**Background**

A consumer brand that sells parts to FPV pilots wants a bare frame for 5-inch freestyle quadcopters. Owners add their own motors, propellers, electronics, camera and battery. The frame is made under contract, about 10,000 a year. It flies outdoors, lands on gravel and wet grass, and crashes often.

**Goals**

- Carry a 250 g battery and a 160 g action camera on top, at 800 g take-off mass, with motors of 16 N thrust each.
- Turn propellers up to 129.5 mm across, with tips at least 10 mm apart and clear of the body.
- Hold an FPV camera that the owner can tilt from 0 to 45 degrees.
- Survive a 100 N knock at any motor, from the side or from below in a hard landing.
- Let the owner repair one broken corner in the field with one hex key and the boards in place. The brand wants to stock few kinds of spare.
- Stand with 6 mm clear under its lowest point.
- Accept a bolt-on guard beside the camera, sold separately.

**Constraints**

- Motors: M3 holes on circles of 16 to 19 mm.
- Board stack: 30.5 mm square, M3, 18 mm high.
- Video transmitter: 20 or 25.5 mm square, M2.
- Camera: 19 or 20 mm wide, 19 mm high, reaching 9 mm behind its M2 side screws; one or two screws a side.
- Receiver: 25 x 13 x 6 mm, reached without opening the frame.
- Capacitor: 10 mm across, 20 mm long.
- Size without propellers: at most 240 wide, 200 long and 55 mm high.
- Mass: at most 160 g.
- Price: at most 15 US dollars ex works.
- The contract maker has turning, laser cutting, moulding presses for plastics and rubber, printing, milling, routing and die casting. It buys in fasteners, extrusions, castings, sheet and surface finishes.

The designer's answer:

**What the frame has to carry**

Four motors give 64 N against 800 g, so at full thrust the 410 g payload presses down with 64 × 0.41 / 0.8 = 33 N. That is mild. The crash governs: 100 N at a motor, at the end of a long arm.

**Where the rotors go**

The propellers must clear each other and the body. A 20 mm camera with a wall and screw heads on each side needs about 37 mm between the left and right discs.

A square layout on a 226 mm diagonal spaces the motors 160 mm apart and leaves only 30 mm there. A square of 173 mm leaves enough, but makes the frame about 208 mm long, over the limit of 200. So I stretch the pattern sideways: 173.1 mm across and 145.3 mm lengthwise, on the same 226 mm diagonal. The side discs are then 43.6 mm apart, and the front and rear discs 15.8 mm.

**One arm for four corners**

A one-piece cross wastes sheet and is scrap after one break. Separate arms suit field repair, and identical ones mean one spare.

Each arm has its own M3 screw at (13, 26) mm from the frame's centre. A 100 N knock square to the arm, 87 mm out, turns it about that screw with 8.7 N m, so a second screw must hold it. If left and right arms butt at the centre line, that screw sits some 4 mm off it and only 11 mm from the first: about 790 N. Instead the two arms cross in a half lap, one turned over, and share a screw on the centre line, 14.5 mm from the first: 600 N. Each tongue is 3 mm thick, half the arm. The other arm's shoulder and the ends of two upright supports also stop it turning.

**Sheet: price for the plates, strength for the arms**

Plates and supports are routed from phenolic laminate, the arms from carbon-fibre laminate. Carbon is about seven times as stiff, but its sheet costs several times as much, and a frame made wholly of it would take most of a 15 dollar kit. Phenolic also insulates, so a wire chafed on a plate does not short to it. Routing needs no tool per shape.

The arm is 6 mm thick, with a 9.4 mm shank that widens to about 12.4 mm where it enters the plates, 81 mm from the motor. Thrust gives 16 × 81 / (12.4 × 6² / 6) = 17 MPa there. A 100 N landing gives 109 MPa, and the lap further in is thinner. Phenolic laminate breaks at roughly 100 to 150 MPa, and I would expect an arm of it to break at 55 to 80 N. Carbon stands at least three times the stress, which lifts even the lowest of these loads to 3 × 55 = 165 N, so the arms are carbon. Before release a 100 N knock must be tried on them in their phenolic plates.

Carbon conducts, so sleeves and tubes are to be packed with the kit; they aren't in the model yet. Four braided ones, 80 mm long, cover the motor wires on the 67 mm of arm between motor and plates. Two thin silicone tubes, cut to length by the owner, cover the capacitor's leads, which end beside the arms' inner ends.

**Three decks**

The arms are clamped between a 2.5 mm bottom plate and a 2 mm middle plate, which take their bending as a couple. Six bought aluminium posts, 5 x 23 mm, carry the 2.5 mm top plate. Above the 1.2 mm flanges of the press nuts, 21.8 mm is left for the stack.

The top plate would see most if the whole 33 N stood midway between the posts, 52 mm apart, beside the front window. The moment is 33 × 52 / 4 = 429 N mm on two strips 6.8 mm wide, about 32 MPa.

A silicone pad with a diamond tread keeps the battery from sliding. At 3 mm it stands above the 1.65 mm screw heads.

**A camera between two cheeks**

Flat laminate sides would need brackets, because a thread in the edge of thin sheet splits it. Die-cast sides would be cheaper at this volume, but the casting alloys yield at well under half the stress of 7075-T6. I mill two 7075 cheeks, 6 mm thick at crown and toe and hollowed to a 1.6 mm web between. One M3 thread enters the crown from above, another the 4.6 mm sole behind the toe from below. Three cross posts join the cheeks 22 mm apart. The toes reach down in front of the bottom plate, so a nose-first hit pushes on its edge once a 0.2 mm gap has closed. A threaded lug takes the side guard.

Silicone inserts in the webs isolate the camera. Their bosses are 19.4 mm apart, so they spread for a 20 mm camera and are drawn in by the screws of a 19 mm one. An arc slot of 72 degrees covers the tilt.

**Feet that the motor screws hold**

The receiver cover's screw heads lie 3.5 mm below the bottom plate. Feet that hold the plate 11 mm up leave 7.5 mm. At 40,000 a year they are injection moulded, in PA6-GF30, which stands being clamped by screws where a rubber would creep. A keyed spigot with crush ribs holds each foot until the motor is fitted. Two M3x12 screws then pass through the foot and two M3x10 through the arm alone; both enter the motor by 4 mm.

**Ways for boards, wires and keys**

Stack screws enter from below through 6 mm holes into press nuts, and transmitter screws through four diagonal slots. The capacitor lies in a slot of the middle plate, between the supports. It stands 0.8 mm above the nut flanges, so the stack needs its usual grommets. Motor wires are taped along the arms in their sleeves. The battery lead rises through the fork of the top plate, or runs aft over a window with notches for a cable tie.

The receiver goes in through a hatch under the tail, closed by a translucent polycarbonate cover. Its two M2 screws have a nylon patch and are fitted dry, because liquid threadlocker cracks polycarbonate.

**Building and mending it**

Bought parts are the posts, nuts, bushes, screws and the sleeves and tubes for the wires; the frame's own M3 screws are button heads of 6, 12 or 16 mm.

1. Press the M2 bushes into the bottom plate, lay it on four long screws, and stand the supports in it.
2. Drop in one arm of each pair, then the other two turned over.
3. Add the middle plate with its nuts and tail posts, then the four posts and the two shared screws.
4. Push in the feet.
5. Join the camera cheeks and screw them down.
6. Fit the top plate, pad and receiver cover.

To change an arm, the owner takes off its motor, removes two screws from below, eases the others and slides the arm out sideways. Where the arm's tongue lies on top, the stack screw beside it must come out too, because its head is in the way; the boards stay on the other three.

**Check against the brief**

- Payload of 410 g at full thrust: met, about 32 MPa in the top plate, where phenolic breaks at 100 or more. Thrust of 16 N: met for strength, 17 MPa where the arm enters the plates and, with the thinner lap counted, about a tenth of the 165 N that an arm should stand.
- Propeller tips: met, 15.8 mm apart, and just under 11 mm with all screw play taken up. The discs clear the cage's screw heads by 3 mm, or about 1.5 mm with that play.
- Camera tilt: met. At 45 degrees the camera's lower rear corner is 1 mm above the bottom plate; level, it has more.
- 100 N knock: met for the arms by estimate, which should stand about 165 N at the least. Whether the phenolic plates hold them at 100 N is still to be tested.
- Field repair: met, with one kind of arm, and with a 2 mm key alone if the owner's motor and stack screws are button heads too.
- Ground clearance: met, 7.5 mm. Side guard: met, by a lug with an M3 thread on each cheek.
- Motors, stack, transmitter, camera, receiver and capacitor: met. The arm's slots span circles of 16 to 19 mm, the stack has 21.8 mm of height for its 18, the middle plate has both of the transmitter's hole squares, the camera's soft bosses suit 19 and 20 mm, and the capacitor's slot is 11 x 30 mm for its 10 x 20. The receiver has 6.2 mm of height for its 6.
- Size: met, 215 x 180 x 50 mm over the feet and pad. Mass: not yet shown. It is 151 g estimated, and about 153 g with the sleeves, which is too near the limit of 160 g for an estimate; a first kit must be weighed before release.
- Price: not costed. Phenolic plates, one arm for all corners and bought posts serve it; the milled cheeks and the carbon arms work against it, and the kit must be costed before release.

Other weak spots: an arm bends about 0.3 mm at full thrust, where a phenolic one would bend 2 mm, but the phenolic plates give as well, which may disturb the flight controller's tuning. The middle plate has only about 1 mm of wall outside the stack nuts, and the cut edges of phenolic take up water. All three need testing.

design.py (build123d, millimetres) builds the pieces and their assembly, and ends with product, the parts list, where each made piece names the folder of its shop programs. Its other words: bodies: what moves as one, the first standing still; joins: how the copies of a body hold; joints: a tree, each at 0 in the pose drawn; order: each copy with the way it comes from, and how far; show: about six seconds of the product at work; part_of: the larger machine; carries: the load of its use; yearly: how many are made in a year; spec: the ratings, loads, sizes and flows of such a product; tools: tool points with their payload.

FILE: design.py
"""Frame kit of a 5-inch freestyle quadcopter, wide-X layout: x to its left, y to its tail, z up."""
import math

from build123d import *


# ---- Layers
BOTTOM_T, ARM_T, MIDDLE_T, TOP_T, PAD_T = 2.5, 6, 2, 2.5, 3
POST_D, POST_L = 5, 23
CROSS_D, CROSS_L, CHEEK_T = 4.6, 22, 6
CAGE_IN, CAGE_OUT = CROSS_L / 2, CROSS_L / 2 + CHEEK_T  # the cheeks' faces, from the middle
ARM_Z = BOTTOM_T  # heights above the underside of the bottom plate
MIDDLE_Z = ARM_Z + ARM_T
POST_Z = MIDDLE_Z + MIDDLE_T
TOP_Z = POST_Z + POST_L
PAD_Z = TOP_Z + TOP_T

# ---- Screws and press nuts
M3, M3_PITCH, M3_CORE, M3_CLEAR = 3, 0.5, 2.5, 3.2
M3_FITTED = 3.1  # for the two screws that locate each arm
M2, M2_PITCH, M2_CLEAR = 2, 0.4, 2.2
NUT_D, NUT_H, NUT_SHANK_L, NUT_SEAT = 5.6, 1.2, 1.8, 4.2  # shank and seat
BUSH_SEAT = M3_CLEAR  # for the flush M2 bushes of the cover screws
KNURL_TEETH, KNURL_BITE = 20, 0.1  # the teeth stand this far outside their seat, and their roots as far inside
SEAT_LEAD = 0.3  # lead-in of the nuts' seats, the fitted holes and the mortises
POST_THREAD, POST_EDGE, POST_MOUTH = 8, 0.2, 0.15


def pair(x, y):
    return [(x, y), (-x, y)]


def square(side, y=0):
    return pair(side / 2, y - side / 2) + pair(side / 2, y + side / 2)


# ---- Hole plan
WHEELBASE, DIAGONAL_ANGLE = 226, 40
MOTOR_X = WHEELBASE / 2 * math.cos(math.radians(DIAGONAL_ANGLE))
MOTOR_Y = WHEELBASE / 2 * math.sin(math.radians(DIAGONAL_ANGLE))
POST_X, POST_Y = 13, 26
CROWN_SCREW_Y, SOLE_SCREW_Y, LAP_Y = -51, -65.4, 19.6
CHEEK_SCREW_X = 13.3  # 0.3 outside the posts' line, for a wall of 0.8 beside the cheeks' threads
ARM_POSTS = pair(POST_X, -POST_Y) + pair(POST_X, POST_Y)
TAIL_POSTS = pair(10.3, 75.6)
CROWN_SCREWS, SOLE_SCREWS = pair(CHEEK_SCREW_X, CROWN_SCREW_Y), pair(CHEEK_SCREW_X, SOLE_SCREW_Y)
SUPPORT_SCREWS = [(0, -LAP_Y), (0, LAP_Y)]  # each pins the lap of two arms, and draws the plates onto the supports' ends
STACK_HOLES, STACK_ACCESS_D = square(30.5), 6  # board stack 30.5 x 30.5, M3
BAY_Y = 50.8
VIDEO_SMALL, VIDEO_LARGE = square(20, BAY_Y), square(25.5, BAY_Y)  # video transmitter 20 x 20 and 25.5 x 25.5, M2
VIDEO_HOLES = VIDEO_SMALL + VIDEO_LARGE
VIDEO_SLOT_W, VIDEO_SLOT_WALL = 4, 1.5  # the bottom plate's ways for ISO 4762 M2 heads, and their wall to the hatch
NOSE_HOLES = pair(9.4, -48.4)
COVER_SCREWS = pair(9.8, BAY_Y)  # their tips stand in the bay, on each side of the receiver

# ---- Plates: the left half of each outline from nose to tail, as corners (x, y, radius)
BOTTOM_FRONT = -68.5
BOTTOM_EDGE = [(6.3, -64.5, 2), (9.5, BOTTOM_FRONT, 1), (16.6, BOTTOM_FRONT, 0.5), (16.6, -54.3, 2), (13.8, -51, 2), (13.8, -44.6, 2),
               (17.5, -41, 2), (17.5, -35.6, 2), (21.8, -30, 3), (21.8, -11, 2), (18.8, -7.3, 2), (18.8, 7.3, 2), (21.8, 11, 2),
               (21.8, 30, 3), (17.5, 35.6, 2), (17.5, 41, 2), (13.6, 44.6, 2), (13.6, 57.6, 2), (16.4, 60.7, 2), (16.4, 68.3, 2),
               (11.5, 70.3, 2), (6, 65, 3)]
HATCH_W, HATCH_L, HATCH_R, HATCH_Y = 13.4, 28.6, 1.5, 46  # a 25 x 13 x 6 receiver goes in through it, on the cover
MIDDLE_EDGE = [(7.5, -30.5, 3), (14.5, -35, 3), (18.4, -33.6, 2.5), (18.4, -13, 2), (15.5, -10, 2), (15.5, 10, 2), (18.4, 13, 2),
               (18.2, 41.5, 2), (14, 45, 2), (13.6, 57.6, 2), (16.4, 60.7, 2), (16.4, 69, 2), (13.6, 71.5, 2), (13.6, 79, 2),
               (10.2, 81.4, 2), (6.6, 80.4, 1), (4, 75.8, 2)]
CAPACITOR_W, CAPACITOR_L = 11, 30  # one width from end to end, so that a 10 x 20 capacitor drops in facing either way
LEAD_WINDOW = [(0, 28.8, 2), (5.8, 32.4, 2), (5.8, 70, 2), (0, 73.6, 2)]
TIE_W, TIE_L, TIE_R = 14, 4.4, 0.8
CROWN_STEP, CROWN_SKEW, CROWN_GAP = -56.3, 2.8, 0.2  # the slanted step of the cheek that the top plate's tip meets
TOP_EDGE = [(0, -19.2, 3), (6.1, -23.3, 2.5), (6.1, -31.8, 2), (9.6, -35.5, 2), (9.6, -52.5, 3), (CAGE_IN, CROWN_STEP + CROWN_GAP, 0.7),
            (CAGE_OUT, CROWN_STEP + CROWN_SKEW + CROWN_GAP, 0.7), (CAGE_OUT, -46, 2), (19.9, -43, 2), (19.9, -14.5, 2), (15.5, -10.2, 2),
            (15.5, 9.5, 2), (18.7, 12.9, 2), (17.8, 31.4, 2), (14.3, 34.5, 2), (13.7, 57.3, 2), (16.7, 60, 2), (16.5, 63.5, 3),
            (13.2, 78.8, 2), (10.5, 80.4, 2), (6.5, 80.4, 1), (3.8, 75.4, 2)]
TOP_CHAMFER, WINDOW_CHAMFER = 0.5, 0.5
TOP_WINDOWS = [[(0, -10.6, 2), (8.7, -5.3, 2), (8.7, 5.3, 2), (0, 10.6, 2)], [(0, 28.4, 2), (6, 32, 2), (6, 63.4, 2), (0, 67, 2)]]
REBATE, REBATE_DEPTH = [(7, -49.6, 0), (11.2, -47.3, 1.5), (11.2, -35.6, 1.5), (7, -31.4, 0)], 0.7  # along each prong of the fork

# ---- Battery pad
PAD_EDGE = [(0, -16, 2), (13.4, -8, 2), (13.4, 8.6, 2), (7.8, 12.6, 1), (7.8, 17.4, 1), (16.2, 13, 1), (16.2, 19.7, 1),
            (9.7, 24, 1), (9.7, 26.9, 1), (12.5, 30.5, 1), (11.7, 57.6, 2), (14.5, 60.8, 1), (14.5, 65.7, 1), (6, 70.7, 2)]
PAD_WINDOWS = [[(0, -11.3, 2), (9.4, -5.7, 2), (9.4, 5.7, 2), (0, 11.3, 2)], [(0, 27.8, 2), (6.5, 31.7, 2), (6.5, 63.7, 2), (0, 67.6, 2)]]
TREAD_PITCH, TREAD_STUD, TREAD_H, TREAD_COUNT, TREAD_REACH = 1.4, 0.9, 0.25, 91, 16

# ---- Arm: origin on the motor axis, x outward; drawn as the rear left one
ARM_ANGLE = math.degrees(math.atan2(MOTOR_Y - POST_Y, MOTOR_X - POST_X))
SHANK_W, LOBE_W, TIP_X, TIP_FLATS, ARM_CHAMFER = 9.4, 20.4, 15, 12.2, 0.5
HEX_FLATS, HEX_R = 6.4, 0.8
SLOT_W, SLOT_CIRCLES = 3.1, (16, 19)  # motor base, M3 holes 16 to 19 apart
SHAFT_HOLE_D, KEY_W, KEY_L, KEY_BLEND = 8, 1.8, 7, 5
# The two arms of a pair cross in a half lap, one turned over. Each is pinned by its own screw and, 14.5 away, by the shared one;
# its tongue lies between the other arm's shoulder and a support's end, which both bear about 20 from its own screw.
# A 100 N knock at the motor is 8.7 N m: 600 N on the shared screw alone (67 MPa on its hole), or 160 MPa in the tongue alone.
# The thinnest M3 screws leave the arm 1.8 degrees of play, and 5.1-inch propellers 11 apart.
LAP_T, ROOT_R, APEX_R, TONGUE_R = ARM_T / 2, 0.6, 1.3, 1.5
LAP_PLAY = 0.1  # between the roots, and to the supports
HEEL_Y, APEX_Y, ROOT_TOE = 26, 23.6, (15, 19.2)  # in the body's plan: the shoulder runs from the apex, on the centre line, to the toe
TONGUE_X, TONGUE_Y = 10, 15.4  # the tongue's straight edge, clear of capacitor and stack screws


def on_arm(x, y):
    """A point of the body's plan in the arm's own coordinates."""
    point = Vector(x - MOTOR_X, y - MOTOR_Y).rotate(Axis.Z, -ARM_ANGLE)
    return point.X, point.Y


def hexagon_end(flats, radius):
    """Shoulder and point of a hexagon about the arm's tip."""
    side = flats / math.sqrt(3)
    return [(TIP_X + side / 2, flats / 2, radius), (TIP_X + side, 0, radius)]


ARM_HEAD = [(-14.2, SHANK_W / 2, 11), (-8.8, LOBE_W / 2, 1), (-6, LOBE_W / 2, 1), (0, 7.9, 14), (6.2, LOBE_W / 2, 1),
            (9.3, LOBE_W / 2, 1.2), (12, TIP_FLATS / 2, 4), *hexagon_end(TIP_FLATS, 0.8)]
SHOULDER = [(*ROOT_TOE, ROOT_R), (LAP_PLAY / 2, APEX_Y, APEX_R)]
TONGUE = [(*ROOT_TOE, 5), (TONGUE_X, TONGUE_Y, TONGUE_R), (-TONGUE_X, TONGUE_Y, TONGUE_R),
          (-ROOT_TOE[0], ROOT_TOE[1] - LAP_PLAY, TONGUE_R), (LAP_PLAY / 2, APEX_Y - LAP_PLAY, APEX_R)]
POST_HOLE, LAP_HOLE = on_arm(POST_X, POST_Y), on_arm(0, LAP_Y)

# ---- Support: a rib on edge beside the capacitor, from the front lap to the rear one; x along it, y up from the bottom plate
SUPPORT_X, SUPPORT_T, SUPPORT_L, SUPPORT_R = 8, BOTTOM_T, 2 * (TONGUE_Y - LAP_PLAY), 0.5
TENON_Y, TENON_L, TENON_H, TENON_PLAY, RELIEF_D = 10, 5, 2.3, 0.1, 1.6  # two tenons stand it in the bottom plate
MORTISES = pair(SUPPORT_X, -TENON_Y) + pair(SUPPORT_X, TENON_Y)

# ---- Foot: in the arm's coordinates, z = 0 against the arm
FOOT_H, KEEL_ANGLE, KEEL_R, NOSE_X, NOSE_ANGLE, DRAFT = 13.5, 31, 3, 6.6, 35, 1
FOOT_W, FOOT_EDGE_R = 21.4, 0.5
COLLAR_FLATS, COLLAR_FROM, COLLAR_PLAY, COLLAR_R = 16.2, 12.3, 0.2, 0.4
FOOT_EDGE = [(-8.4, 1.3, 1), (-4.6, 1.3, 2), (3.4, FOOT_W / 2, 1.5), (9.6, FOOT_W / 2, 2.5), (11, COLLAR_FLATS / 2, 1), *hexagon_end(COLLAR_FLATS, 1)]
COLLAR_EDGE = [*hexagon_end(COLLAR_FLATS, 1)[::-1], (COLLAR_FROM, COLLAR_FLATS / 2, 0.6), (COLLAR_FROM, 6.9, 0.6),
               (13.8, TIP_FLATS / 2 + COLLAR_PLAY, 3), *hexagon_end(TIP_FLATS + 2 * COLLAR_PLAY, 0.8)]
SPIGOT_H, SPIGOT_LEAD, BORE_D, BORE_DEPTH = 4.5, 0.3, 6.2, 10.5
SPIGOT_PLAY = 0.1  # all round ring and key
SPIGOT_RIBS, SPIGOT_RIB_W, SPIGOT_GRIP = 3, 0.5, 0.09  # crush ribs, tight on the diameter: the foot goes on and off by hand
WELL_W, WELL_SLOT_W = 5.9, 3.3  # for two of the motor's M3 screws, over the whole length of the arm's slots
WELL_FLOOR = 2  # M3x12 through the foot and M3x10 beside it both enter the motor by 4; 500 N a screw is 30 MPa on the nylon
CORE_X, CORE_D = 6.7, 2.8  # cores out the keel from the arm's side
POCKET_FLATS, POCKET_R, POCKET_FLOOR, FLOOR_BLEND = 9.2, 1, 1.5, 0.6
KEEL_RISE = KEEL_R * (1 / math.cos(math.radians(KEEL_ANGLE)) - 1)
FLOOR = FOOT_H - BOTTOM_T  # the feet hold the bottom plate this high

# ---- Cheek: x as the body's y, y as the height, z outward from the inner face
RIB_T, WEB_OUT, WEB_IN, CHEEK_CHAMFER, INNER_CHAMFER, STEP_CHAMFER = 4.6, 2.6, 1, 0.7, 0.4, 0.5
CROWN_H, LEDGE_H, TOE_BACK = 36.5, 5.5, BOTTOM_FRONT - 0.2
CROSS_POSTS = [(-74.3, 2.7), (-59.5, 33.3), (-39.5, 30.3)]
BOSS_D, LUG, LUG_D = 6.4, (-59, 5.7), 6.4  # the lug's M3 hole takes the optional side armour
CHEEK_FRONT = [(-76.6, 0, 1.5), (-83.2, 14.2, 5), (-73.8, 29.6, 2), (-61.7, CROWN_H, 4)]
CHEEK_BACK = [(CROSS_POSTS[2][0], TOP_Z, 0), (-39, 28, 0), (-43, 21.8, 1.5), (-51, 21.3, 2), (-58.8, 7, 0), (LUG[0], BOTTOM_T, 0)]
NECK_R = 1.5  # where lug and boss leave the web
RIB_BACK = [(-64, 31.5, 0), (-72, 26.8, 2), (-79, 14, 2), (-75.2, LEDGE_H, 1.5)]
SLOPE, BLEND_R, SCOOP_TOP, RELIEF_TOP = 30, 4, 30.2, 28.6  # the slopes from the full thickness down to rib and web
SIGHT_W, SIGHT_H, SIGHT_R = 3.6, 3, 1.3  # window over the tip of the sole screw
THREAD_Z, CROWN_THREAD, CROWN_DRILL = CHEEK_SCREW_X - CAGE_IN, 4.3, 5.1  # depths

# ---- Camera insert: a sector about the tilt axis, x along its middle, z outward as on the cheek
PIVOT, SECTOR_R, SECTOR_ANGLE, SECTOR_TILT = (-70.3, 14.4), 6.2, 72, 54
OUTER_RIM, NECK_RIM, INNER_RIM, BOSS_RIM, FLANGE_T = 3, 2, 3.8, 2.8, 1
NECK_GRIP, FLANGE_GRIP = 0.2, 0.15  # how far the neck and each flange press into the web
NECK_FROM, NECK_TO = WEB_IN + FLANGE_GRIP, WEB_OUT - FLANGE_GRIP
CAMERA_W = 19.4  # between the bosses: a 20 wide camera spreads them, and its screws draw them onto a 19 wide one
# A camera with two M2 screws a side hangs by its lower one in the pivot hole, with its upper one in the arc slot;
# one with a single screw takes the hole above the pivot. Either way its middle is 17.5 high, and it tilts from 0 to 45 degrees.
CAMERA_HOLE_D = 1.9

# ---- Receiver cover: z = 0 against the bottom plate
COVER_T, COVER_LAP, COVER_EAR_D, COVER_PLAY, COVER_R, COVER_LEAD = 1.5, 1.5, 5.6, 0.2, 0.3, 0.3
COVER_RIM_H, COVER_RIM_W, PANE_R = 2.3, 1.4, 0.8  # the receiver lies on the rim, with 6.2 to the middle plate
STOP_W, STOP_R, STOP_H, WIRE_GAP = 10, 0.5, 6, 4  # lugs at its ends, 25.4 apart; leads and antenna pass between them


def rounded(corners):
    """A face through corners (x, y, radius)."""
    with BuildSketch() as face:
        with BuildLine():
            path = []
            for before, corner, after in zip(corners[-1:] + corners, corners, corners[1:] + corners):
                point, radius = Vector(corner[:2]), corner[2]
                back, on = ((Vector(other[:2]) - point).normalized() for other in (before, after))
                leg = radius / math.tan(math.acos(back.dot(on)) / 2)
                path.append((point + back * leg, point + on * leg))
                if radius:
                    TangentArc(*path[-1], tangent=-back)
            for (_, start), (end, _) in zip(path, path[1:] + path):
                Line(start, end)
        make_face()
    return face.sketch


def about_y(half):
    return half + [(-x, y, r) for x, y, r in reversed(half) if x]


def about_x(half):
    return half + [(x, -y, r) for x, y, r in reversed(half) if y]


def arm_outline(root):
    """The arm in plan, ending in SHOULDER or in TONGUE."""
    corners = [(*on_arm(x, y), radius) for x, y, radius in root + [(LAP_PLAY / 2, HEEL_Y, ROOT_R)]]
    return rounded(about_x(ARM_HEAD) + [(-55, -SHANK_W / 2, 250), *corners, (-80, 6.1, 100), (-52, SHANK_W / 2, 250)])


def mortises():
    """Relieved sideways at the corners, so that the tenons bear on their whole ends."""
    width, length = SUPPORT_T + TENON_PLAY, TENON_L + TENON_PLAY
    with BuildSketch() as faces:
        with Locations(*MORTISES):
            Rectangle(width, length)
            with GridLocations(width, length - RELIEF_D, 2, 2):
                Circle(RELIEF_D / 2)
    return faces.sketch


def video_slots():
    """Under each corner of the transmitter's two patterns, a diagonal way for its screw and the key."""
    inner, outer = (math.hypot(x, x) for x in (HATCH_W / 2 + VIDEO_SLOT_WALL + VIDEO_SLOT_W / 2, VIDEO_LARGE[0][0]))
    with BuildSketch() as slots:
        with Locations((0, BAY_Y)):
            with PolarLocations((inner + outer) / 2, 4, start_angle=45):
                SlotCenterToCenter(outer - inner, VIDEO_SLOT_W)
    return slots.sketch


def underneath(places):
    return [Plane((x, y, 0), z_dir=(0, 0, -1)) for x, y in places]


def hexagon(flats, radius):
    with BuildSketch() as face:
        with Locations((TIP_X, 0)):
            RegularPolygon(flats / 2, 6, major_radius=False)
        fillet(face.vertices(), radius)
    return face.sketch


def teardrop(grow=0):
    """The motor's centre hole with its keyway for the foot."""
    with BuildSketch() as face:
        Circle(SHAFT_HOLE_D / 2 + grow)
        with Locations((-KEY_L / 2, 0)):
            SlotCenterToCenter(KEY_L, KEY_W + 2 * grow)
        fillet(face.vertices().filter_by_position(Axis.X, -SHAFT_HOLE_D / 2 - grow, -SHAFT_HOLE_D / 4), KEY_BLEND - grow)
    return face.sketch


def motor_slots(width=SLOT_W, count=4):
    """The outer two come first."""
    with BuildSketch() as slots:
        with PolarLocations(sum(SLOT_CIRCLES) / 4, count, start_angle=-45, angular_range=90 * count):
            SlotCenterToCenter((SLOT_CIRCLES[1] - SLOT_CIRCLES[0]) / 2, width)
    return slots.sketch


def sector(rim):
    """The sector that the camera's screws sweep, with a rim round it."""
    with BuildSketch() as face:
        with BuildLine():
            arc = CenterArc((0, 0), SECTOR_R, -SECTOR_ANGLE / 2, SECTOR_ANGLE)
            Polyline(arc @ 1, (0, 0), arc @ 0)
        make_face()
        offset(amount=rim)
    return face.sketch


def drafted(face, start, end):
    """A prism from z = start to z = end that narrows by the mould's draft."""
    base = Plane((0, 0, start), z_dir=(0, 0, end - start))
    with BuildPart() as prism:
        extrude(Pos(Z=start) * face, abs(end - start), dir=base.z_dir)
        draft(prism.faces() - prism.faces().filter_by(Plane.XY), base, DRAFT)
    return prism.part


def make_bottom_plate():
    with BuildPart() as plate:
        extrude(rounded(about_y(BOTTOM_EDGE)), BOTTOM_T, dir=(0, 0, 1))
        extrude(mortises(), BOTTOM_T, mode=Mode.SUBTRACT)
        chamfer(plate.faces().sort_by(Axis.Z)[-1].inner_wires().edges(), SEAT_LEAD)
        with BuildSketch():
            with Locations((0, HATCH_Y)):
                RectangleRounded(HATCH_W, HATCH_L, HATCH_R)
            for places, diameter in ((SOLE_SCREWS, M3_CLEAR), (STACK_HOLES, STACK_ACCESS_D), (NOSE_HOLES, M2_CLEAR)):
                with Locations(*places):
                    Circle(diameter / 2)
        extrude(amount=BOTTOM_T, mode=Mode.SUBTRACT)
        extrude(video_slots(), BOTTOM_T, mode=Mode.SUBTRACT)
        with Locations(underneath(ARM_POSTS + SUPPORT_SCREWS)):
            CounterSinkHole(M3_FITTED / 2, M3_FITTED / 2 + SEAT_LEAD, counter_sink_angle=90)
        with Locations([(x, y, BOTTOM_T) for x, y in COVER_SCREWS]):
            CounterSinkHole(BUSH_SEAT / 2, BUSH_SEAT / 2 + SEAT_LEAD, counter_sink_angle=90)
    return plate.part


def make_middle_plate():
    with BuildPart() as plate:
        extrude(rounded(about_y(MIDDLE_EDGE)), MIDDLE_T, dir=(0, 0, 1))
        extrude(rounded(about_y(LEAD_WINDOW)), MIDDLE_T, both=True, mode=Mode.SUBTRACT)
        with BuildSketch():
            SlotOverall(CAPACITOR_L, CAPACITOR_W, rotation=90)
        extrude(amount=MIDDLE_T, mode=Mode.SUBTRACT)
        chamfer(plate.faces().sort_by(Axis.Z)[-1].inner_wires().edges(), WINDOW_CHAMFER)  # wires lie over these edges
        with BuildSketch():
            with Locations((0, BAY_Y)):
                RectangleRounded(TIE_W, TIE_L, TIE_R)
            for places, diameter in ((TAIL_POSTS, M3_CLEAR), (VIDEO_HOLES, M2_CLEAR)):
                with Locations(*places):
                    Circle(diameter / 2)
        extrude(amount=MIDDLE_T, mode=Mode.SUBTRACT)
        with Locations(underneath(ARM_POSTS)):
            CounterSinkHole(M3_FITTED / 2, M3_FITTED / 2 + SEAT_LEAD, counter_sink_angle=90)
        with Locations([(x, y, MIDDLE_T) for x, y in STACK_HOLES + SUPPORT_SCREWS]):
            CounterSinkHole(NUT_SEAT / 2, NUT_SEAT / 2 + SEAT_LEAD, counter_sink_angle=90)
    return plate.part


def make_top_plate():
    with BuildPart() as plate:
        extrude(rounded(about_y(TOP_EDGE)), TOP_T, dir=(0, 0, 1))
        for window in TOP_WINDOWS:
            extrude(rounded(about_y(window)), TOP_T, both=True, mode=Mode.SUBTRACT)
        chamfer(plate.faces().sort_by(Axis.Z)[-1].edges(), TOP_CHAMFER)
        extrude(Pos(Z=TOP_T) * rounded(about_y(REBATE)), REBATE_DEPTH, both=True, mode=Mode.SUBTRACT)
        with Locations(*CROWN_SCREWS, *ARM_POSTS, *TAIL_POSTS):
            Hole(M3_CLEAR / 2)
    return plate.part


def make_arm():
    """Chamfered on both faces, so that one arm serves all four corners: turned over, it laps its neighbour."""
    with BuildPart() as arm:
        extrude(arm_outline(SHOULDER), ARM_T, dir=(0, 0, 1))
        extrude(arm_outline(TONGUE), LAP_T, dir=(0, 0, 1))
        extrude(hexagon(HEX_FLATS, HEX_R), ARM_T, mode=Mode.SUBTRACT)
        under, _, over = arm.faces().filter_by(Plane.XY).sort_by(Axis.Z)
        chamfer(under.edges() + over.edges(), ARM_CHAMFER)
        extrude(teardrop(), ARM_T, mode=Mode.SUBTRACT)
        extrude(motor_slots(), ARM_T, mode=Mode.SUBTRACT)
        with Locations((*POST_HOLE, ARM_T), (*LAP_HOLE, LAP_T), *underneath([POST_HOLE, LAP_HOLE])):
            CounterSinkHole(M3_FITTED / 2, M3_FITTED / 2 + SEAT_LEAD, counter_sink_angle=90)
    return arm.part


def make_support():
    with BuildPart() as support:
        with BuildSketch():
            RectangleRounded(SUPPORT_L, ARM_T, SUPPORT_R, align=(Align.CENTER, Align.MIN))
            with Locations(*pair(TENON_Y, 0)):
                RectangleRounded(TENON_L, 2 * TENON_H, SUPPORT_R)
                with Locations(*pair((TENON_L + RELIEF_D) / 2, 0)):
                    Circle(RELIEF_D / 2, mode=Mode.SUBTRACT)
        extrude(amount=SUPPORT_T)
    return support.part


def spigot_ribs():
    """Narrow lands round the foot's spigot, each with a lead-in."""
    with BuildPart() as ribs:
        Cylinder((SHAFT_HOLE_D + SPIGOT_GRIP) / 2, SPIGOT_H, align=(Align.CENTER, Align.CENTER, Align.MIN))
        chamfer(ribs.faces().sort_by(Axis.Z)[-1].edges(), SPIGOT_LEAD)
        with BuildSketch():
            with PolarLocations(SHAFT_HOLE_D / 2, SPIGOT_RIBS):
                Rectangle(2 * SPIGOT_RIB_W, SPIGOT_RIB_W)
        extrude(amount=SPIGOT_H, mode=Mode.INTERSECT)
    return ribs.part


def make_foot():
    keel, nose, reach = math.tan(math.radians(KEEL_ANGLE)), math.tan(math.radians(NOSE_ANGLE)), 2 * FOOT_H
    with BuildPart() as foot:
        # Skid: a V keel with a sloping nose
        add(drafted(rounded(about_x(FOOT_EDGE)), 0, -FOOT_H - 1))
        vee = [(0, -FOOT_H - KEEL_RISE, KEEL_R), (reach, -FOOT_H - KEEL_RISE + reach * keel, 0)]
        extrude(Plane.YZ * rounded(about_y(vee)), reach, both=True, mode=Mode.INTERSECT)
        slope = [(NOSE_X, -FOOT_H, 0), (NOSE_X + reach, -FOOT_H + reach * nose, 0), (NOSE_X + reach, -reach, 0), (NOSE_X, -reach, 0)]
        extrude(Plane.XZ * rounded(slope), reach, both=True, mode=Mode.SUBTRACT)
        fillet([edge for edge in foot.edges() if edge.bounding_box().max.Z < -FOOT_EDGE_R], FOOT_EDGE_R)
        # Collar round the arm's tip
        add(drafted(rounded(about_x(COLLAR_EDGE)), 0, ARM_T))
        fillet(foot.faces().sort_by(Axis.Z)[-1].edges(), COLLAR_R)
        # Spigot that keys into the arm and grips it by its ribs, bored to clear the motor's shaft
        extrude(teardrop(-SPIGOT_PLAY), SPIGOT_H)
        chamfer(foot.edges().filter_by_position(Axis.Z, SPIGOT_H, SPIGOT_H), SPIGOT_LEAD)
        add(spigot_ribs())
        with BuildSketch(Plane.XY.offset(SPIGOT_H)):
            Circle(BORE_D / 2)
        extrude(amount=-SPIGOT_H - BORE_DEPTH, taper=DRAFT, mode=Mode.SUBTRACT)
        with BuildSketch():
            with Locations((CORE_X, 0)):
                Circle(CORE_D / 2)
        extrude(amount=-BORE_DEPTH, taper=DRAFT, mode=Mode.SUBTRACT)
        # Screw wells and the pocket in the nose
        for mouth in motor_slots(WELL_W + 2 * (FOOT_H - WELL_FLOOR) * math.tan(math.radians(DRAFT)), 2).faces():
            add(drafted(mouth, -FOOT_H, -WELL_FLOOR), mode=Mode.SUBTRACT)
        extrude(motor_slots(WELL_SLOT_W, 2), -WELL_FLOOR, mode=Mode.SUBTRACT)
        add(drafted(hexagon(POCKET_FLATS, POCKET_R), -FOOT_H, -POCKET_FLOOR), mode=Mode.SUBTRACT)
        floors = [face for face in foot.faces().filter_by(Plane.XY) if round(-face.center().Z, 2) in (POCKET_FLOOR, BORE_DEPTH)]
        fillet([edge for floor in floors for edge in floor.edges()], FLOOR_BLEND)
    return foot.part


def run_of(depth):
    """How far a slope of the cheek runs while it falls by depth."""
    return depth / math.tan(math.radians(SLOPE))


def cheek_outline():
    step = CROWN_STEP + CROWN_SKEW
    with BuildSketch() as face:
        add(rounded(CHEEK_FRONT + [(step, CROWN_H, 0), (step, TOP_Z, 0)] + CHEEK_BACK + [(TOE_BACK, BOTTOM_T, 0), (TOE_BACK, 0, 0)]))
        for (x, y), diameter, way in ((LUG, LUG_D, 1), (CROSS_POSTS[2], BOSS_D, -1)):
            with Locations((x, y)):
                Circle(diameter / 2)
            fillet(face.vertices().sort_by_distance((x, y + way * diameter / 2, 0))[0], NECK_R)
    return face.sketch


def scoop_outline():
    """Where the outer face is hollowed: behind the rib, above the ledge, round lug and boss."""
    with BuildSketch() as face:
        add(rounded(RIB_BACK + [(0, LEDGE_H, 0), (0, RIB_BACK[0][1], 0)]))
        with Locations(LUG):
            Circle(LUG_D / 2, mode=Mode.SUBTRACT)
        with Locations(CROSS_POSTS[2]):
            Circle(BOSS_D / 2, mode=Mode.SUBTRACT)
    return face.sketch


def cheek_sections():
    """What is cut from rib, web and inner face, as sections (height, thickness)."""
    above, rib_run = CHEEK_T + 1, run_of(CHEEK_T - RIB_T)
    crown = [(TOP_Z, above, 0), (TOP_Z, CHEEK_T, 0), (SCOOP_TOP, CHEEK_T, BLEND_R)]
    rib = crown + [(SCOOP_TOP - rib_run, RIB_T, 0), (LEDGE_H + rib_run, RIB_T, 0), (LEDGE_H, CHEEK_T, 0), (LEDGE_H, above, 0)]
    web = crown + [(SCOOP_TOP - run_of(CHEEK_T - WEB_OUT), WEB_OUT, BLEND_R), (0, WEB_OUT, 0), (0, above, 0)]
    inner = [(RELIEF_TOP, 0, 0), (RELIEF_TOP - run_of(WEB_IN), WEB_IN, 0), (LEDGE_H + run_of(WEB_IN), WEB_IN, 0), (LEDGE_H, 0, 0)]
    return rounded(rib), rounded(web), rounded(inner)


def make_left_cheek():
    rib, web, inner = (Plane.YZ * section for section in cheek_sections())
    length = -2 * BOTTOM_FRONT
    with BuildPart() as hollow:
        extrude(web, length, dir=(-1, 0, 0))
        extrude(scoop_outline(), CHEEK_T + 1, dir=(0, 0, 1), mode=Mode.INTERSECT)
    with BuildPart() as relief:
        extrude(inner, length, dir=(-1, 0, 0))
        with Locations(CROSS_POSTS[2]):
            Hole(BOSS_D / 2)
    with BuildPart() as cheek:
        extrude(cheek_outline(), CHEEK_T, dir=(0, 0, 1))
        # Front rib, with the chamfer that runs from toe to crown
        extrude(Pos(X=RIB_BACK[0][0]) * rib, length, dir=(-1, 0, 0), mode=Mode.SUBTRACT)
        front = rounded(CHEEK_FRONT + [(0, CROWN_H, 0), (0, 0, 0)]).wire()
        chamfer([edge for edge in cheek.edges() if edge.bounding_box().min.Z > WEB_OUT and edge.center().Y > 0.01
                 and front.distance_to(Vector(edge.center().X, edge.center().Y)) < 0.01], CHEEK_CHAMFER)
        # Web, and the narrower sole behind the toe
        add(hollow.part, mode=Mode.SUBTRACT)
        add(relief.part, mode=Mode.SUBTRACT)
        chamfer([edge for edge in cheek.edges() if edge.bounding_box().max.Z < WEB_OUT and edge.center().Y > 0.01
                 and front.distance_to(Vector(edge.center().X, edge.center().Y)) < 0.01], INNER_CHAMFER)
        with Locations((TOE_BACK, 0, RIB_T)):
            Box(-TOE_BACK, 2 * LUG[1], CHEEK_T, align=Align.MIN, mode=Mode.SUBTRACT)
        # Slanted step for the top plate's tip
        step = [(CROWN_STEP, 0, 0), (CROWN_STEP + CROWN_SKEW, CHEEK_T, 0), (CROWN_STEP + CROWN_SKEW, 0, 0)]
        extrude(Pos(Y=TOP_Z) * (Plane.XZ * rounded(step)), CROWN_H - TOP_Z, dir=(0, 1, 0), mode=Mode.SUBTRACT)
        with BuildSketch(Plane((CROWN_STEP, CROWN_H, 0), (0, 1, 0), (CROWN_SKEW, 0, CHEEK_T))):
            RegularPolygon(STEP_CHAMFER, 4)
        extrude(amount=2 * CHEEK_T, both=True, mode=Mode.SUBTRACT)
        # Windows and cross holes
        extrude(Location(PIVOT, SECTOR_TILT) * sector(NECK_RIM), CHEEK_T, both=True, mode=Mode.SUBTRACT)
        with BuildSketch():
            with Locations((SOLE_SCREW_Y, LEDGE_H + SIGHT_H / 2)):
                RectangleRounded(SIGHT_W, SIGHT_H, SIGHT_R)
            with Locations(*CROSS_POSTS):
                Circle(M3_CLEAR / 2)
            with Locations(LUG):
                Circle(M3 / 2)
        extrude(amount=CHEEK_T, mode=Mode.SUBTRACT)
        # Tapped holes in crown and sole
        with Locations(Plane((CROWN_SCREW_Y, TOP_Z, THREAD_Z), z_dir=(0, 1, 0))):
            Hole(M3 / 2, CROWN_THREAD)
            Hole(M3_CORE / 2, CROWN_DRILL)
        with Locations(Plane((SOLE_SCREW_Y, BOTTOM_T, THREAD_Z), z_dir=(0, -1, 0))):
            Hole(M3 / 2, LEDGE_H + SIGHT_H / 2 - BOTTOM_T)
    return cheek.part


def make_right_cheek():
    with BuildPart() as cheek:
        add(mirror(make_left_cheek(), Plane.XY, mode=Mode.PRIVATE))
    return cheek.part


def make_camera_insert():
    """A grommet: its neck sits in the cheek's web, its boss bears on the camera."""
    with BuildPart() as insert:
        extrude(Pos(Z=NECK_FROM) * sector(INNER_RIM), -FLANGE_T)
        extrude(Pos(Z=NECK_TO) * sector(OUTER_RIM), FLANGE_T)
        extrude(Pos(Z=NECK_FROM) * sector(BOSS_RIM), CAMERA_W / 2 - CAGE_IN - NECK_FROM)
        levels = insert.faces().filter_by(Plane.XY).group_by(Axis.Z)
        fillet([edge for level in (levels[0], levels[1], levels[-1]) for edge in level[0].outer_wire().edges()], FLANGE_T / 2)
        extrude(Pos(Z=NECK_FROM) * sector(NECK_RIM + NECK_GRIP), NECK_TO - NECK_FROM)
        with BuildSketch():
            Circle(CAMERA_HOLE_D / 2)
            with PolarLocations(SECTOR_R / 2, 2, -SECTOR_ANGLE / 2, 2 * SECTOR_ANGLE):
                Circle(CAMERA_HOLE_D / 2)
            SlotArc(Edge.make_circle(SECTOR_R, start_angle=-SECTOR_ANGLE / 2, end_angle=SECTOR_ANGLE / 2), CAMERA_HOLE_D)
        extrude(amount=CHEEK_T, both=True, mode=Mode.SUBTRACT)
    return insert.part


def standoff(diameter, length):
    """A round standoff, drilled through and tapped M3 from both ends."""
    with BuildPart() as post:
        Cylinder(diameter / 2, length, align=(Align.CENTER, Align.CENTER, Align.MIN))
        chamfer(post.edges().filter_by(GeomType.CIRCLE), POST_EDGE)
        Hole(M3_CORE / 2)
        with Locations((0, 0, 0), (0, 0, length)):
            Cylinder(M3 / 2, 2 * POST_THREAD, mode=Mode.SUBTRACT)
        ends = post.faces().filter_by(Plane.XY).sort_by(Axis.Z)
        chamfer([end.inner_wires()[0].edge() for end in (ends[0], ends[-1])], POST_MOUTH)
    return post.part


def make_post():
    return standoff(POST_D, POST_L)


def make_cross_post():
    return standoff(CROSS_D, CROSS_L)


def make_battery_pad():
    with BuildPart() as pad:
        extrude(rounded(about_y(PAD_EDGE)), PAD_T - TREAD_H, dir=(0, 0, 1))
        for window in PAD_WINDOWS:
            extrude(rounded(about_y(window)), PAD_T, both=True, mode=Mode.SUBTRACT)
        # Diamond tread: every stud that stands wholly on the pad
        top = pad.faces().sort_by(Axis.Z)[-1]
        grid = [Rot(Z=45) * place for place in GridLocations(TREAD_PITCH, TREAD_PITCH, TREAD_COUNT, TREAD_COUNT).locations]
        spots = [place.position + Vector(0, 0, PAD_T - TREAD_H) for place in grid if abs(place.position.X) < TREAD_REACH]
        rim = Compound(top.wires())
        with Locations([spot for spot in spots if top.is_inside(spot) and rim.distance_to(spot) > TREAD_STUD * 0.75]):
            Box(TREAD_STUD, TREAD_STUD, TREAD_H, rotation=(0, 0, 45), align=(Align.CENTER, Align.CENTER, Align.MIN))
    return pad.part


def make_receiver_cover():
    ears = [(x, y - HATCH_Y) for x, y in COVER_SCREWS]
    with BuildPart() as cover:
        with BuildSketch() as lid:
            RectangleRounded(HATCH_W + 2 * COVER_LAP, HATCH_L + 2 * COVER_LAP, HATCH_R + COVER_LAP)
            with Locations((0, ears[0][1])):
                SlotCenterToCenter(2 * ears[0][0], COVER_EAR_D)
            fillet(lid.vertices().filter_by(lambda v: abs(v.Y - ears[0][1]) < COVER_EAR_D and abs(v.X) < ears[0][0] - 0.1), 1)
        extrude(amount=-COVER_T, taper=DRAFT)
        with BuildSketch():
            for inset, radius, mode in ((COVER_PLAY, HATCH_R - COVER_PLAY, Mode.ADD), (COVER_PLAY + COVER_RIM_W, PANE_R, Mode.SUBTRACT)):
                RectangleRounded(HATCH_W - 2 * inset, HATCH_L - 2 * inset, radius, mode=mode)
        extrude(amount=COVER_RIM_H, taper=DRAFT)
        # End lugs: they lead the cover into the hatch and shut the receiver in
        with BuildSketch():
            with GridLocations((STOP_W + WIRE_GAP) / 2, HATCH_L - 2 * COVER_PLAY - COVER_RIM_W, 2, 2):
                RectangleRounded((STOP_W - WIRE_GAP) / 2, COVER_RIM_W, STOP_R)
        extrude(amount=STOP_H, taper=DRAFT)
        lap, pane = cover.faces().filter_by(Plane.XY).group_by(Axis.Z)[1].sort_by(lambda face: -len(face.inner_wires()))
        fillet(pane.edges() + lap.inner_wires()[0].edges(), COVER_R)
        chamfer(cover.faces().group_by(Axis.Z)[-1].edges(), COVER_LEAD)
        with Locations(*ears):
            Hole(M2_CLEAR / 2)
    return cover.part


def knurled_shank(seat, length):
    """A straight knurl under z = 0, with a plain pilot at its tip."""
    with BuildPart() as shank:
        with BuildSketch():
            Polygon(*[Vector(seat / 2 + KNURL_BITE * (-1) ** k, 0).rotate(Axis.Z, 180 * k / KNURL_TEETH) for k in range(2 * KNURL_TEETH)], align=None)
        extrude(amount=SEAT_LEAD - length)
        Cylinder(seat / 2 - 1.5 * KNURL_BITE, length, align=(Align.CENTER, Align.CENTER, Align.MAX))
    return shank.part


def make_press_nut():
    with BuildPart() as nut:
        Cylinder(NUT_D / 2, NUT_H, align=(Align.CENTER, Align.CENTER, Align.MIN))
        add(knurled_shank(NUT_SEAT, NUT_SHANK_L))
        Hole(M3 / 2)
        chamfer(nut.faces().sort_by(Axis.Z)[-1].edges(), 0.2)
    return nut.part


def make_cover_bush():
    with BuildPart() as bush:
        add(knurled_shank(BUSH_SEAT, BOTTOM_T))
        Hole(M2 / 2)
    return bush.part


def make_button_screw(length):
    """ISO 7380, M3."""
    head_d, head_h, rim, crown_d, key, key_depth = 5.7, 1.65, 0.3, 2.6, 2, 1.1
    with BuildPart() as screw:
        with BuildSketch(Plane.XZ):
            with BuildLine():
                Polyline((crown_d / 2, head_h), (0, head_h), (0, -length), (M3 / 2 - 0.35, -length), (M3 / 2, 0.35 - length),
                         (M3 / 2, 0), (head_d / 2, 0), (head_d / 2, rim))
                RadiusArc((head_d / 2, rim), (crown_d / 2, head_h), -3.2)
            make_face()
        revolve(axis=Axis.Z)
        with BuildSketch(Plane.XY.offset(head_h)):
            RegularPolygon(key / 2, 6, major_radius=False)
        extrude(amount=-key_depth, mode=Mode.SUBTRACT)
    return screw.part


def make_cap_screw(length):
    """ISO 4762, M2."""
    head_d, head_h, key, key_depth = 3.8, 2, 1.5, 1.1
    with BuildPart() as screw:
        Cylinder(head_d / 2, head_h, align=(Align.CENTER, Align.CENTER, Align.MIN))
        Cylinder(M2 / 2, length, align=(Align.CENTER, Align.CENTER, Align.MAX))
        rims = screw.edges().filter_by(GeomType.CIRCLE).group_by(Axis.Z)
        chamfer(rims[0] + rims[-1], 0.2)
        with BuildSketch(Plane.XY.offset(head_h)):
            RegularPolygon(key / 2, 6, major_radius=False)
        extrude(amount=-key_depth, mode=Mode.SUBTRACT)
    return screw.part


def at(x, y, height, z_dir=(0, 0, 1), x_dir=(1, 0, 0)):
    """A place in the frame, its height counted from the underside of the bottom plate."""
    return Plane((x, y, FLOOR + height), x_dir, z_dir).location


def outward(side_x, side_y):
    return side_x * math.cos(math.radians(ARM_ANGLE)), side_y * math.sin(math.radians(ARM_ANGLE)), 0

CORNERS = [(1, -1), (-1, -1), (1, 1), (-1, 1)]  # front left, front right, rear left, rear right
UP, DOWN, LEFT, RIGHT, AFT = (0, 0, 1), (0, 0, -1), (1, 0, 0), (-1, 0, 0), (0, 1, 0)

if __name__ == "__main__":
    arm, foot, support, insert = make_arm(), make_foot(), make_support(), make_camera_insert()
    post, cross_post, nut = make_post(), make_cross_post(), make_press_nut()
    short_screw, medium_screw, long_screw = (make_button_screw(length) for length in (6, 12, 16))
    cover_bush, cover_screw = make_cover_bush(), make_cap_screw(6)
    tilt = (0, math.cos(math.radians(SECTOR_TILT)), math.sin(math.radians(SECTOR_TILT)))
    assembly = Compound(children=[
        at(0, 0, 0) * make_bottom_plate(),  # Bottom plate-1
        at(0, 0, MIDDLE_Z) * make_middle_plate(),  # Middle plate-1
        at(0, 0, TOP_Z) * make_top_plate(),  # Top plate-1
        at(0, 0, PAD_Z) * make_battery_pad(),  # Battery pad-1
        *[at(i * MOTOR_X, j * MOTOR_Y, ARM_Z if i == j else MIDDLE_Z, (0, 0, i * j), outward(i, j)) * arm for i, j in CORNERS],  # Arm
        *[at(i * MOTOR_X, j * MOTOR_Y, ARM_Z, UP, outward(i, j)) * foot for i, j in CORNERS],  # Foot
        *[at(x - SUPPORT_T / 2, y, ARM_Z, LEFT, AFT) * support for x, y in pair(SUPPORT_X, 0)],  # Support
        *[at(x, y, POST_Z) * nut for x, y in SUPPORT_SCREWS + STACK_HOLES],  # Press nut
        *[at(x, y, BOTTOM_T) * cover_bush for x, y in COVER_SCREWS],  # Cover bush
        *[at(x, y, POST_Z) * post for x, y in ARM_POSTS + TAIL_POSTS],  # Post
        at(CAGE_IN, 0, 0, LEFT, AFT) * make_left_cheek(),  # Left cheek-1
        at(-CAGE_IN, 0, 0, LEFT, AFT) * make_right_cheek(),  # Right cheek-1
        *[at(side * CAGE_IN, *PIVOT, (side, 0, 0), tilt) * insert for side in (1, -1)],  # Camera insert
        *[at(-CAGE_IN, y, height, LEFT, AFT) * cross_post for y, height in CROSS_POSTS],  # Cross post
        at(0, HATCH_Y, 0) * make_receiver_cover(),  # Receiver cover-1
        *[at(x, y, 0, DOWN) * long_screw for x, y in ARM_POSTS],  # Arm screw
        *[at(x, y, 0, DOWN) * medium_screw for x, y in SUPPORT_SCREWS],  # Support screw
        *[at(side * CAGE_OUT, y, height, (side, 0, 0), AFT) * medium_screw for side in (1, -1) for y, height in CROSS_POSTS],  # Cage screw
        *[at(x, y, PAD_Z) * short_screw for x, y in CROWN_SCREWS + ARM_POSTS + TAIL_POSTS],  # Top screw
        *[at(x, y, MIDDLE_Z, DOWN) * short_screw for x, y in TAIL_POSTS],  # Tail screw
        *[at(x, y, 0, DOWN) * short_screw for x, y in SOLE_SCREWS],  # Sole screw
        *[at(x, y, -COVER_T, DOWN) * cover_screw for x, y in COVER_SCREWS],  # Cover screw
    ])


def copies(name, first, last):
    return [f"{name}-{n}" for n in range(first, last + 1)]


def tapped(start, end, d=M3, pitch=M3_PITCH):
    return {"male": False, "d": d, "pitch": pitch, "from": list(start), "to": list(end)}


def laminate(folder, material="phenolic laminate"):
    return {"folder": folder, "material": material, "finish": "#4a4a4c plastic"}


def anodised(folder, threads):
    return {"folder": folder, "material": "aluminium 7075-T6", "finish": "#222224 anodised aluminium", "threads": threads}


def standoffs(diameter, length, grams):
    return {"bought": f"round standoff M3, {diameter} x {length}, tapped at both ends", "material": "aluminium 7075-T6",
            "finish": "#222224 anodised aluminium", "grams": grams,
            "threads": [tapped((0, 0, 0), (0, 0, POST_THREAD)), tapped((0, 0, length), (0, 0, length - POST_THREAD))]}


def cheek_threads(side):
    z = side * THREAD_Z
    return [tapped((CROWN_SCREW_Y, TOP_Z, z), (CROWN_SCREW_Y, TOP_Z - CROWN_THREAD, z)),
            tapped((SOLE_SCREW_Y, BOTTOM_T, z), (SOLE_SCREW_Y, LEDGE_H, z)), tapped((*LUG, 0), (*LUG, side * RIB_T))]


def screws(size, patch=""):
    # The M3 screws are free-running, so that a smooth post needs no holding once it is seated; each takes a drop of removable threadlocker
    return {"bought": f"{size} 10.9{patch}", "finish": "#77777a steel"}


PAYLOAD_KG, TAKE_OFF_KG, PAYLOAD_Y = 0.41, 0.8, 20  # battery and action camera, both taken as lying on the pad
THRUST = 16  # newtons from a 2207 motor with a 5-inch propeller
KNOCK = 100  # newtons at a motor in a crash, an estimate

# The kit is sold bare: it locates four rotor axes and the camera's tilt axis, but has no joint, drive, board or cable of its own.
product = {
    "name": "5-inch FPV quadcopter frame",
    "yearly": 10000,
    "part_of": "5-inch FPV quadcopter",
    "pieces": {
        "Bottom plate": laminate("bottom_plate"),
        "Middle plate": laminate("middle_plate"),
        "Top plate": laminate("top_plate"),
        "Arm": laminate("arm", "carbon-fibre laminate"),  # phenolic would break under the 100 N knock
        "Support": laminate("support"),
        "Left cheek": anodised("left_cheek", cheek_threads(1)),
        "Right cheek": anodised("right_cheek", cheek_threads(-1)),
        "Post": standoffs(POST_D, POST_L, 0.9),
        "Cross post": standoffs(CROSS_D, CROSS_L, 0.7),
        "Foot": {"folder": "foot", "material": "PA6-GF30", "finish": "#262626 plastic"},
        "Camera insert": {"folder": "camera_insert", "material": "silicone", "finish": "#f0d020 rubber"},
        "Battery pad": {"folder": "battery_pad", "material": "silicone", "finish": "#303030 rubber"},
        "Receiver cover": {"folder": "receiver_cover", "material": "PC", "finish": "#55575b plastic"},  # smoked, translucent
        "Press nut": {"bought": "knurled press nut M3 for carbon plate", "material": "steel", "finish": "nickel steel", "grams": 0.25,
                      "threads": [tapped((0, 0, NUT_H), (0, 0, -NUT_SHANK_L))]},
        "Cover bush": {"bought": "knurled press-in thread insert M2 x 2.5", "material": "stainless steel 303", "finish": "#77777a steel", "grams": 0.1,
                       "threads": [tapped((0, 0, 0), (0, 0, -BOTTOM_T), M2, M2_PITCH)]},
        "Arm screw": screws("ISO7380 M3x16"),
        "Support screw": screws("ISO7380 M3x12"),
        "Cage screw": screws("ISO7380 M3x12"),
        "Top screw": screws("ISO7380 M3x6"),
        "Tail screw": screws("ISO7380 M3x6"),
        "Sole screw": screws("ISO7380 M3x6"),
        # Fitted dry and only seated, to 0.04 N m, to spare the polycarbonate; the patch lies in the bush and keeps the screw in
        "Cover screw": screws("ISO4762 M2x6", ", nylon patch"),
    },
    "bodies": {"frame": []},
    "joins": [*[[name, "Middle plate-1", "press"] for name in copies("Press nut", 1, 6)],
              *[[name, "Bottom plate-1", "press"] for name in copies("Cover bush", 1, 2)],
              # In flight two of the motor's screws clamp each foot; in the bare frame only its spigot holds it
              *[[f"Foot-{n}", f"Arm-{n}", "press"] for n in range(1, 5)],
              # The inserts are buttoned into the webs like grommets
              ["Camera insert-1", "Left cheek-1", "snap"], ["Camera insert-2", "Right cheek-1", "snap"],
              # The pad has a pressure-sensitive film on its primed back
              ["Battery pad-1", "Top plate-1", "glue"]],
    "joints": [],
    "order": [
        {"put": ["Bottom plate-1"]},
        {"put": copies("Cover bush", 1, 2), "from": UP, "travel": 10},
        # The plate lies on the heads of the four long screws, which pilot arms, deck and posts; the supports' ends clock the arms
        {"put": copies("Arm screw", 1, 4), "from": DOWN, "travel": 30},
        {"put": copies("Support", 1, 2), "from": UP, "travel": 15},
        {"put": ["Arm-2", "Arm-3"], "from": UP, "travel": 25},  # tongues below
        {"put": ["Arm-1", "Arm-4"], "from": UP, "travel": 25},  # turned over, tongues above
        {"group": "deck", "steps": [
            {"put": ["Middle plate-1"]},
            {"put": copies("Press nut", 1, 6), "from": UP, "travel": 10},
            {"put": copies("Tail screw", 1, 2), "from": DOWN, "travel": 15},
            {"put": copies("Post", 5, 6), "from": UP, "travel": 15}]},
        {"put": ["@deck"], "from": UP, "travel": 15},
        {"put": copies("Post", 1, 4), "from": UP, "travel": 15},
        {"put": copies("Support screw", 1, 2), "from": DOWN, "travel": 25},
        {"put": copies("Foot", 1, 4), "from": DOWN, "travel": 15},
        {"group": "right side", "steps": [{"put": ["Right cheek-1"]}, {"put": ["Camera insert-2"], "from": LEFT, "travel": 10}]},
        {"group": "cage", "steps": [
            {"put": ["Left cheek-1"]},
            {"put": ["Camera insert-1"], "from": RIGHT, "travel": 10},
            {"put": copies("Cage screw", 1, 3), "from": LEFT, "travel": 20},
            {"put": copies("Cross post", 1, 3), "from": RIGHT, "travel": 15},
            {"put": ["@right side"], "from": RIGHT, "travel": 15},
            {"put": copies("Cage screw", 4, 6), "from": RIGHT, "travel": 20}]},
        {"put": ["@cage"], "from": UP, "travel": 40},
        {"put": copies("Sole screw", 1, 2), "from": DOWN, "travel": 20},
        {"put": ["Top plate-1"], "from": UP, "travel": 15},
        {"put": copies("Top screw", 1, 8), "from": UP, "travel": 15},
        {"put": ["Battery pad-1"], "from": UP, "travel": 15},
        {"put": ["Receiver cover-1"], "from": DOWN, "travel": 15},
        {"put": copies("Cover screw", 1, 2), "from": DOWN, "travel": 20},
    ],
    "show": [],
    "tools": [{"on": "Battery pad-1", "at": [0, PAYLOAD_Y, FLOOR + PAD_Z + PAD_T], "payload_kg": PAYLOAD_KG}],
    "carries": [{"on": ["Battery pad-1"], "newtons": round(4 * THRUST * PAYLOAD_KG / TAKE_OFF_KG)}],  # the payload at full thrust
    "spec": {
        "grams": 151,
        "mates": [["Middle plate-1", "holes 30.5"], ["Middle plate-1", "holes 25.5"], ["Middle plate-1", "holes 20"],
                  *[["Arm-1", f"PCD {circle}"] for circle in SLOT_CIRCLES]],
        "loads": [*[{"on": f"Arm-{n}", "newtons": THRUST, "way": UP, "at": [i * MOTOR_X, j * MOTOR_Y, FLOOR + MIDDLE_Z]}
                    for n, (i, j) in enumerate(CORNERS, 1)],
                  # Head-on into a front motor, and a hard landing on one rear foot
                  {"on": "Arm-1", "newtons": KNOCK, "way": AFT, "at": [MOTOR_X, -MOTOR_Y, FLOOR + ARM_Z + LAP_T]},
                  {"on": "Arm-3", "newtons": KNOCK, "way": UP, "at": [MOTOR_X, MOTOR_Y, FLOOR + ARM_Z]}],
    },
}
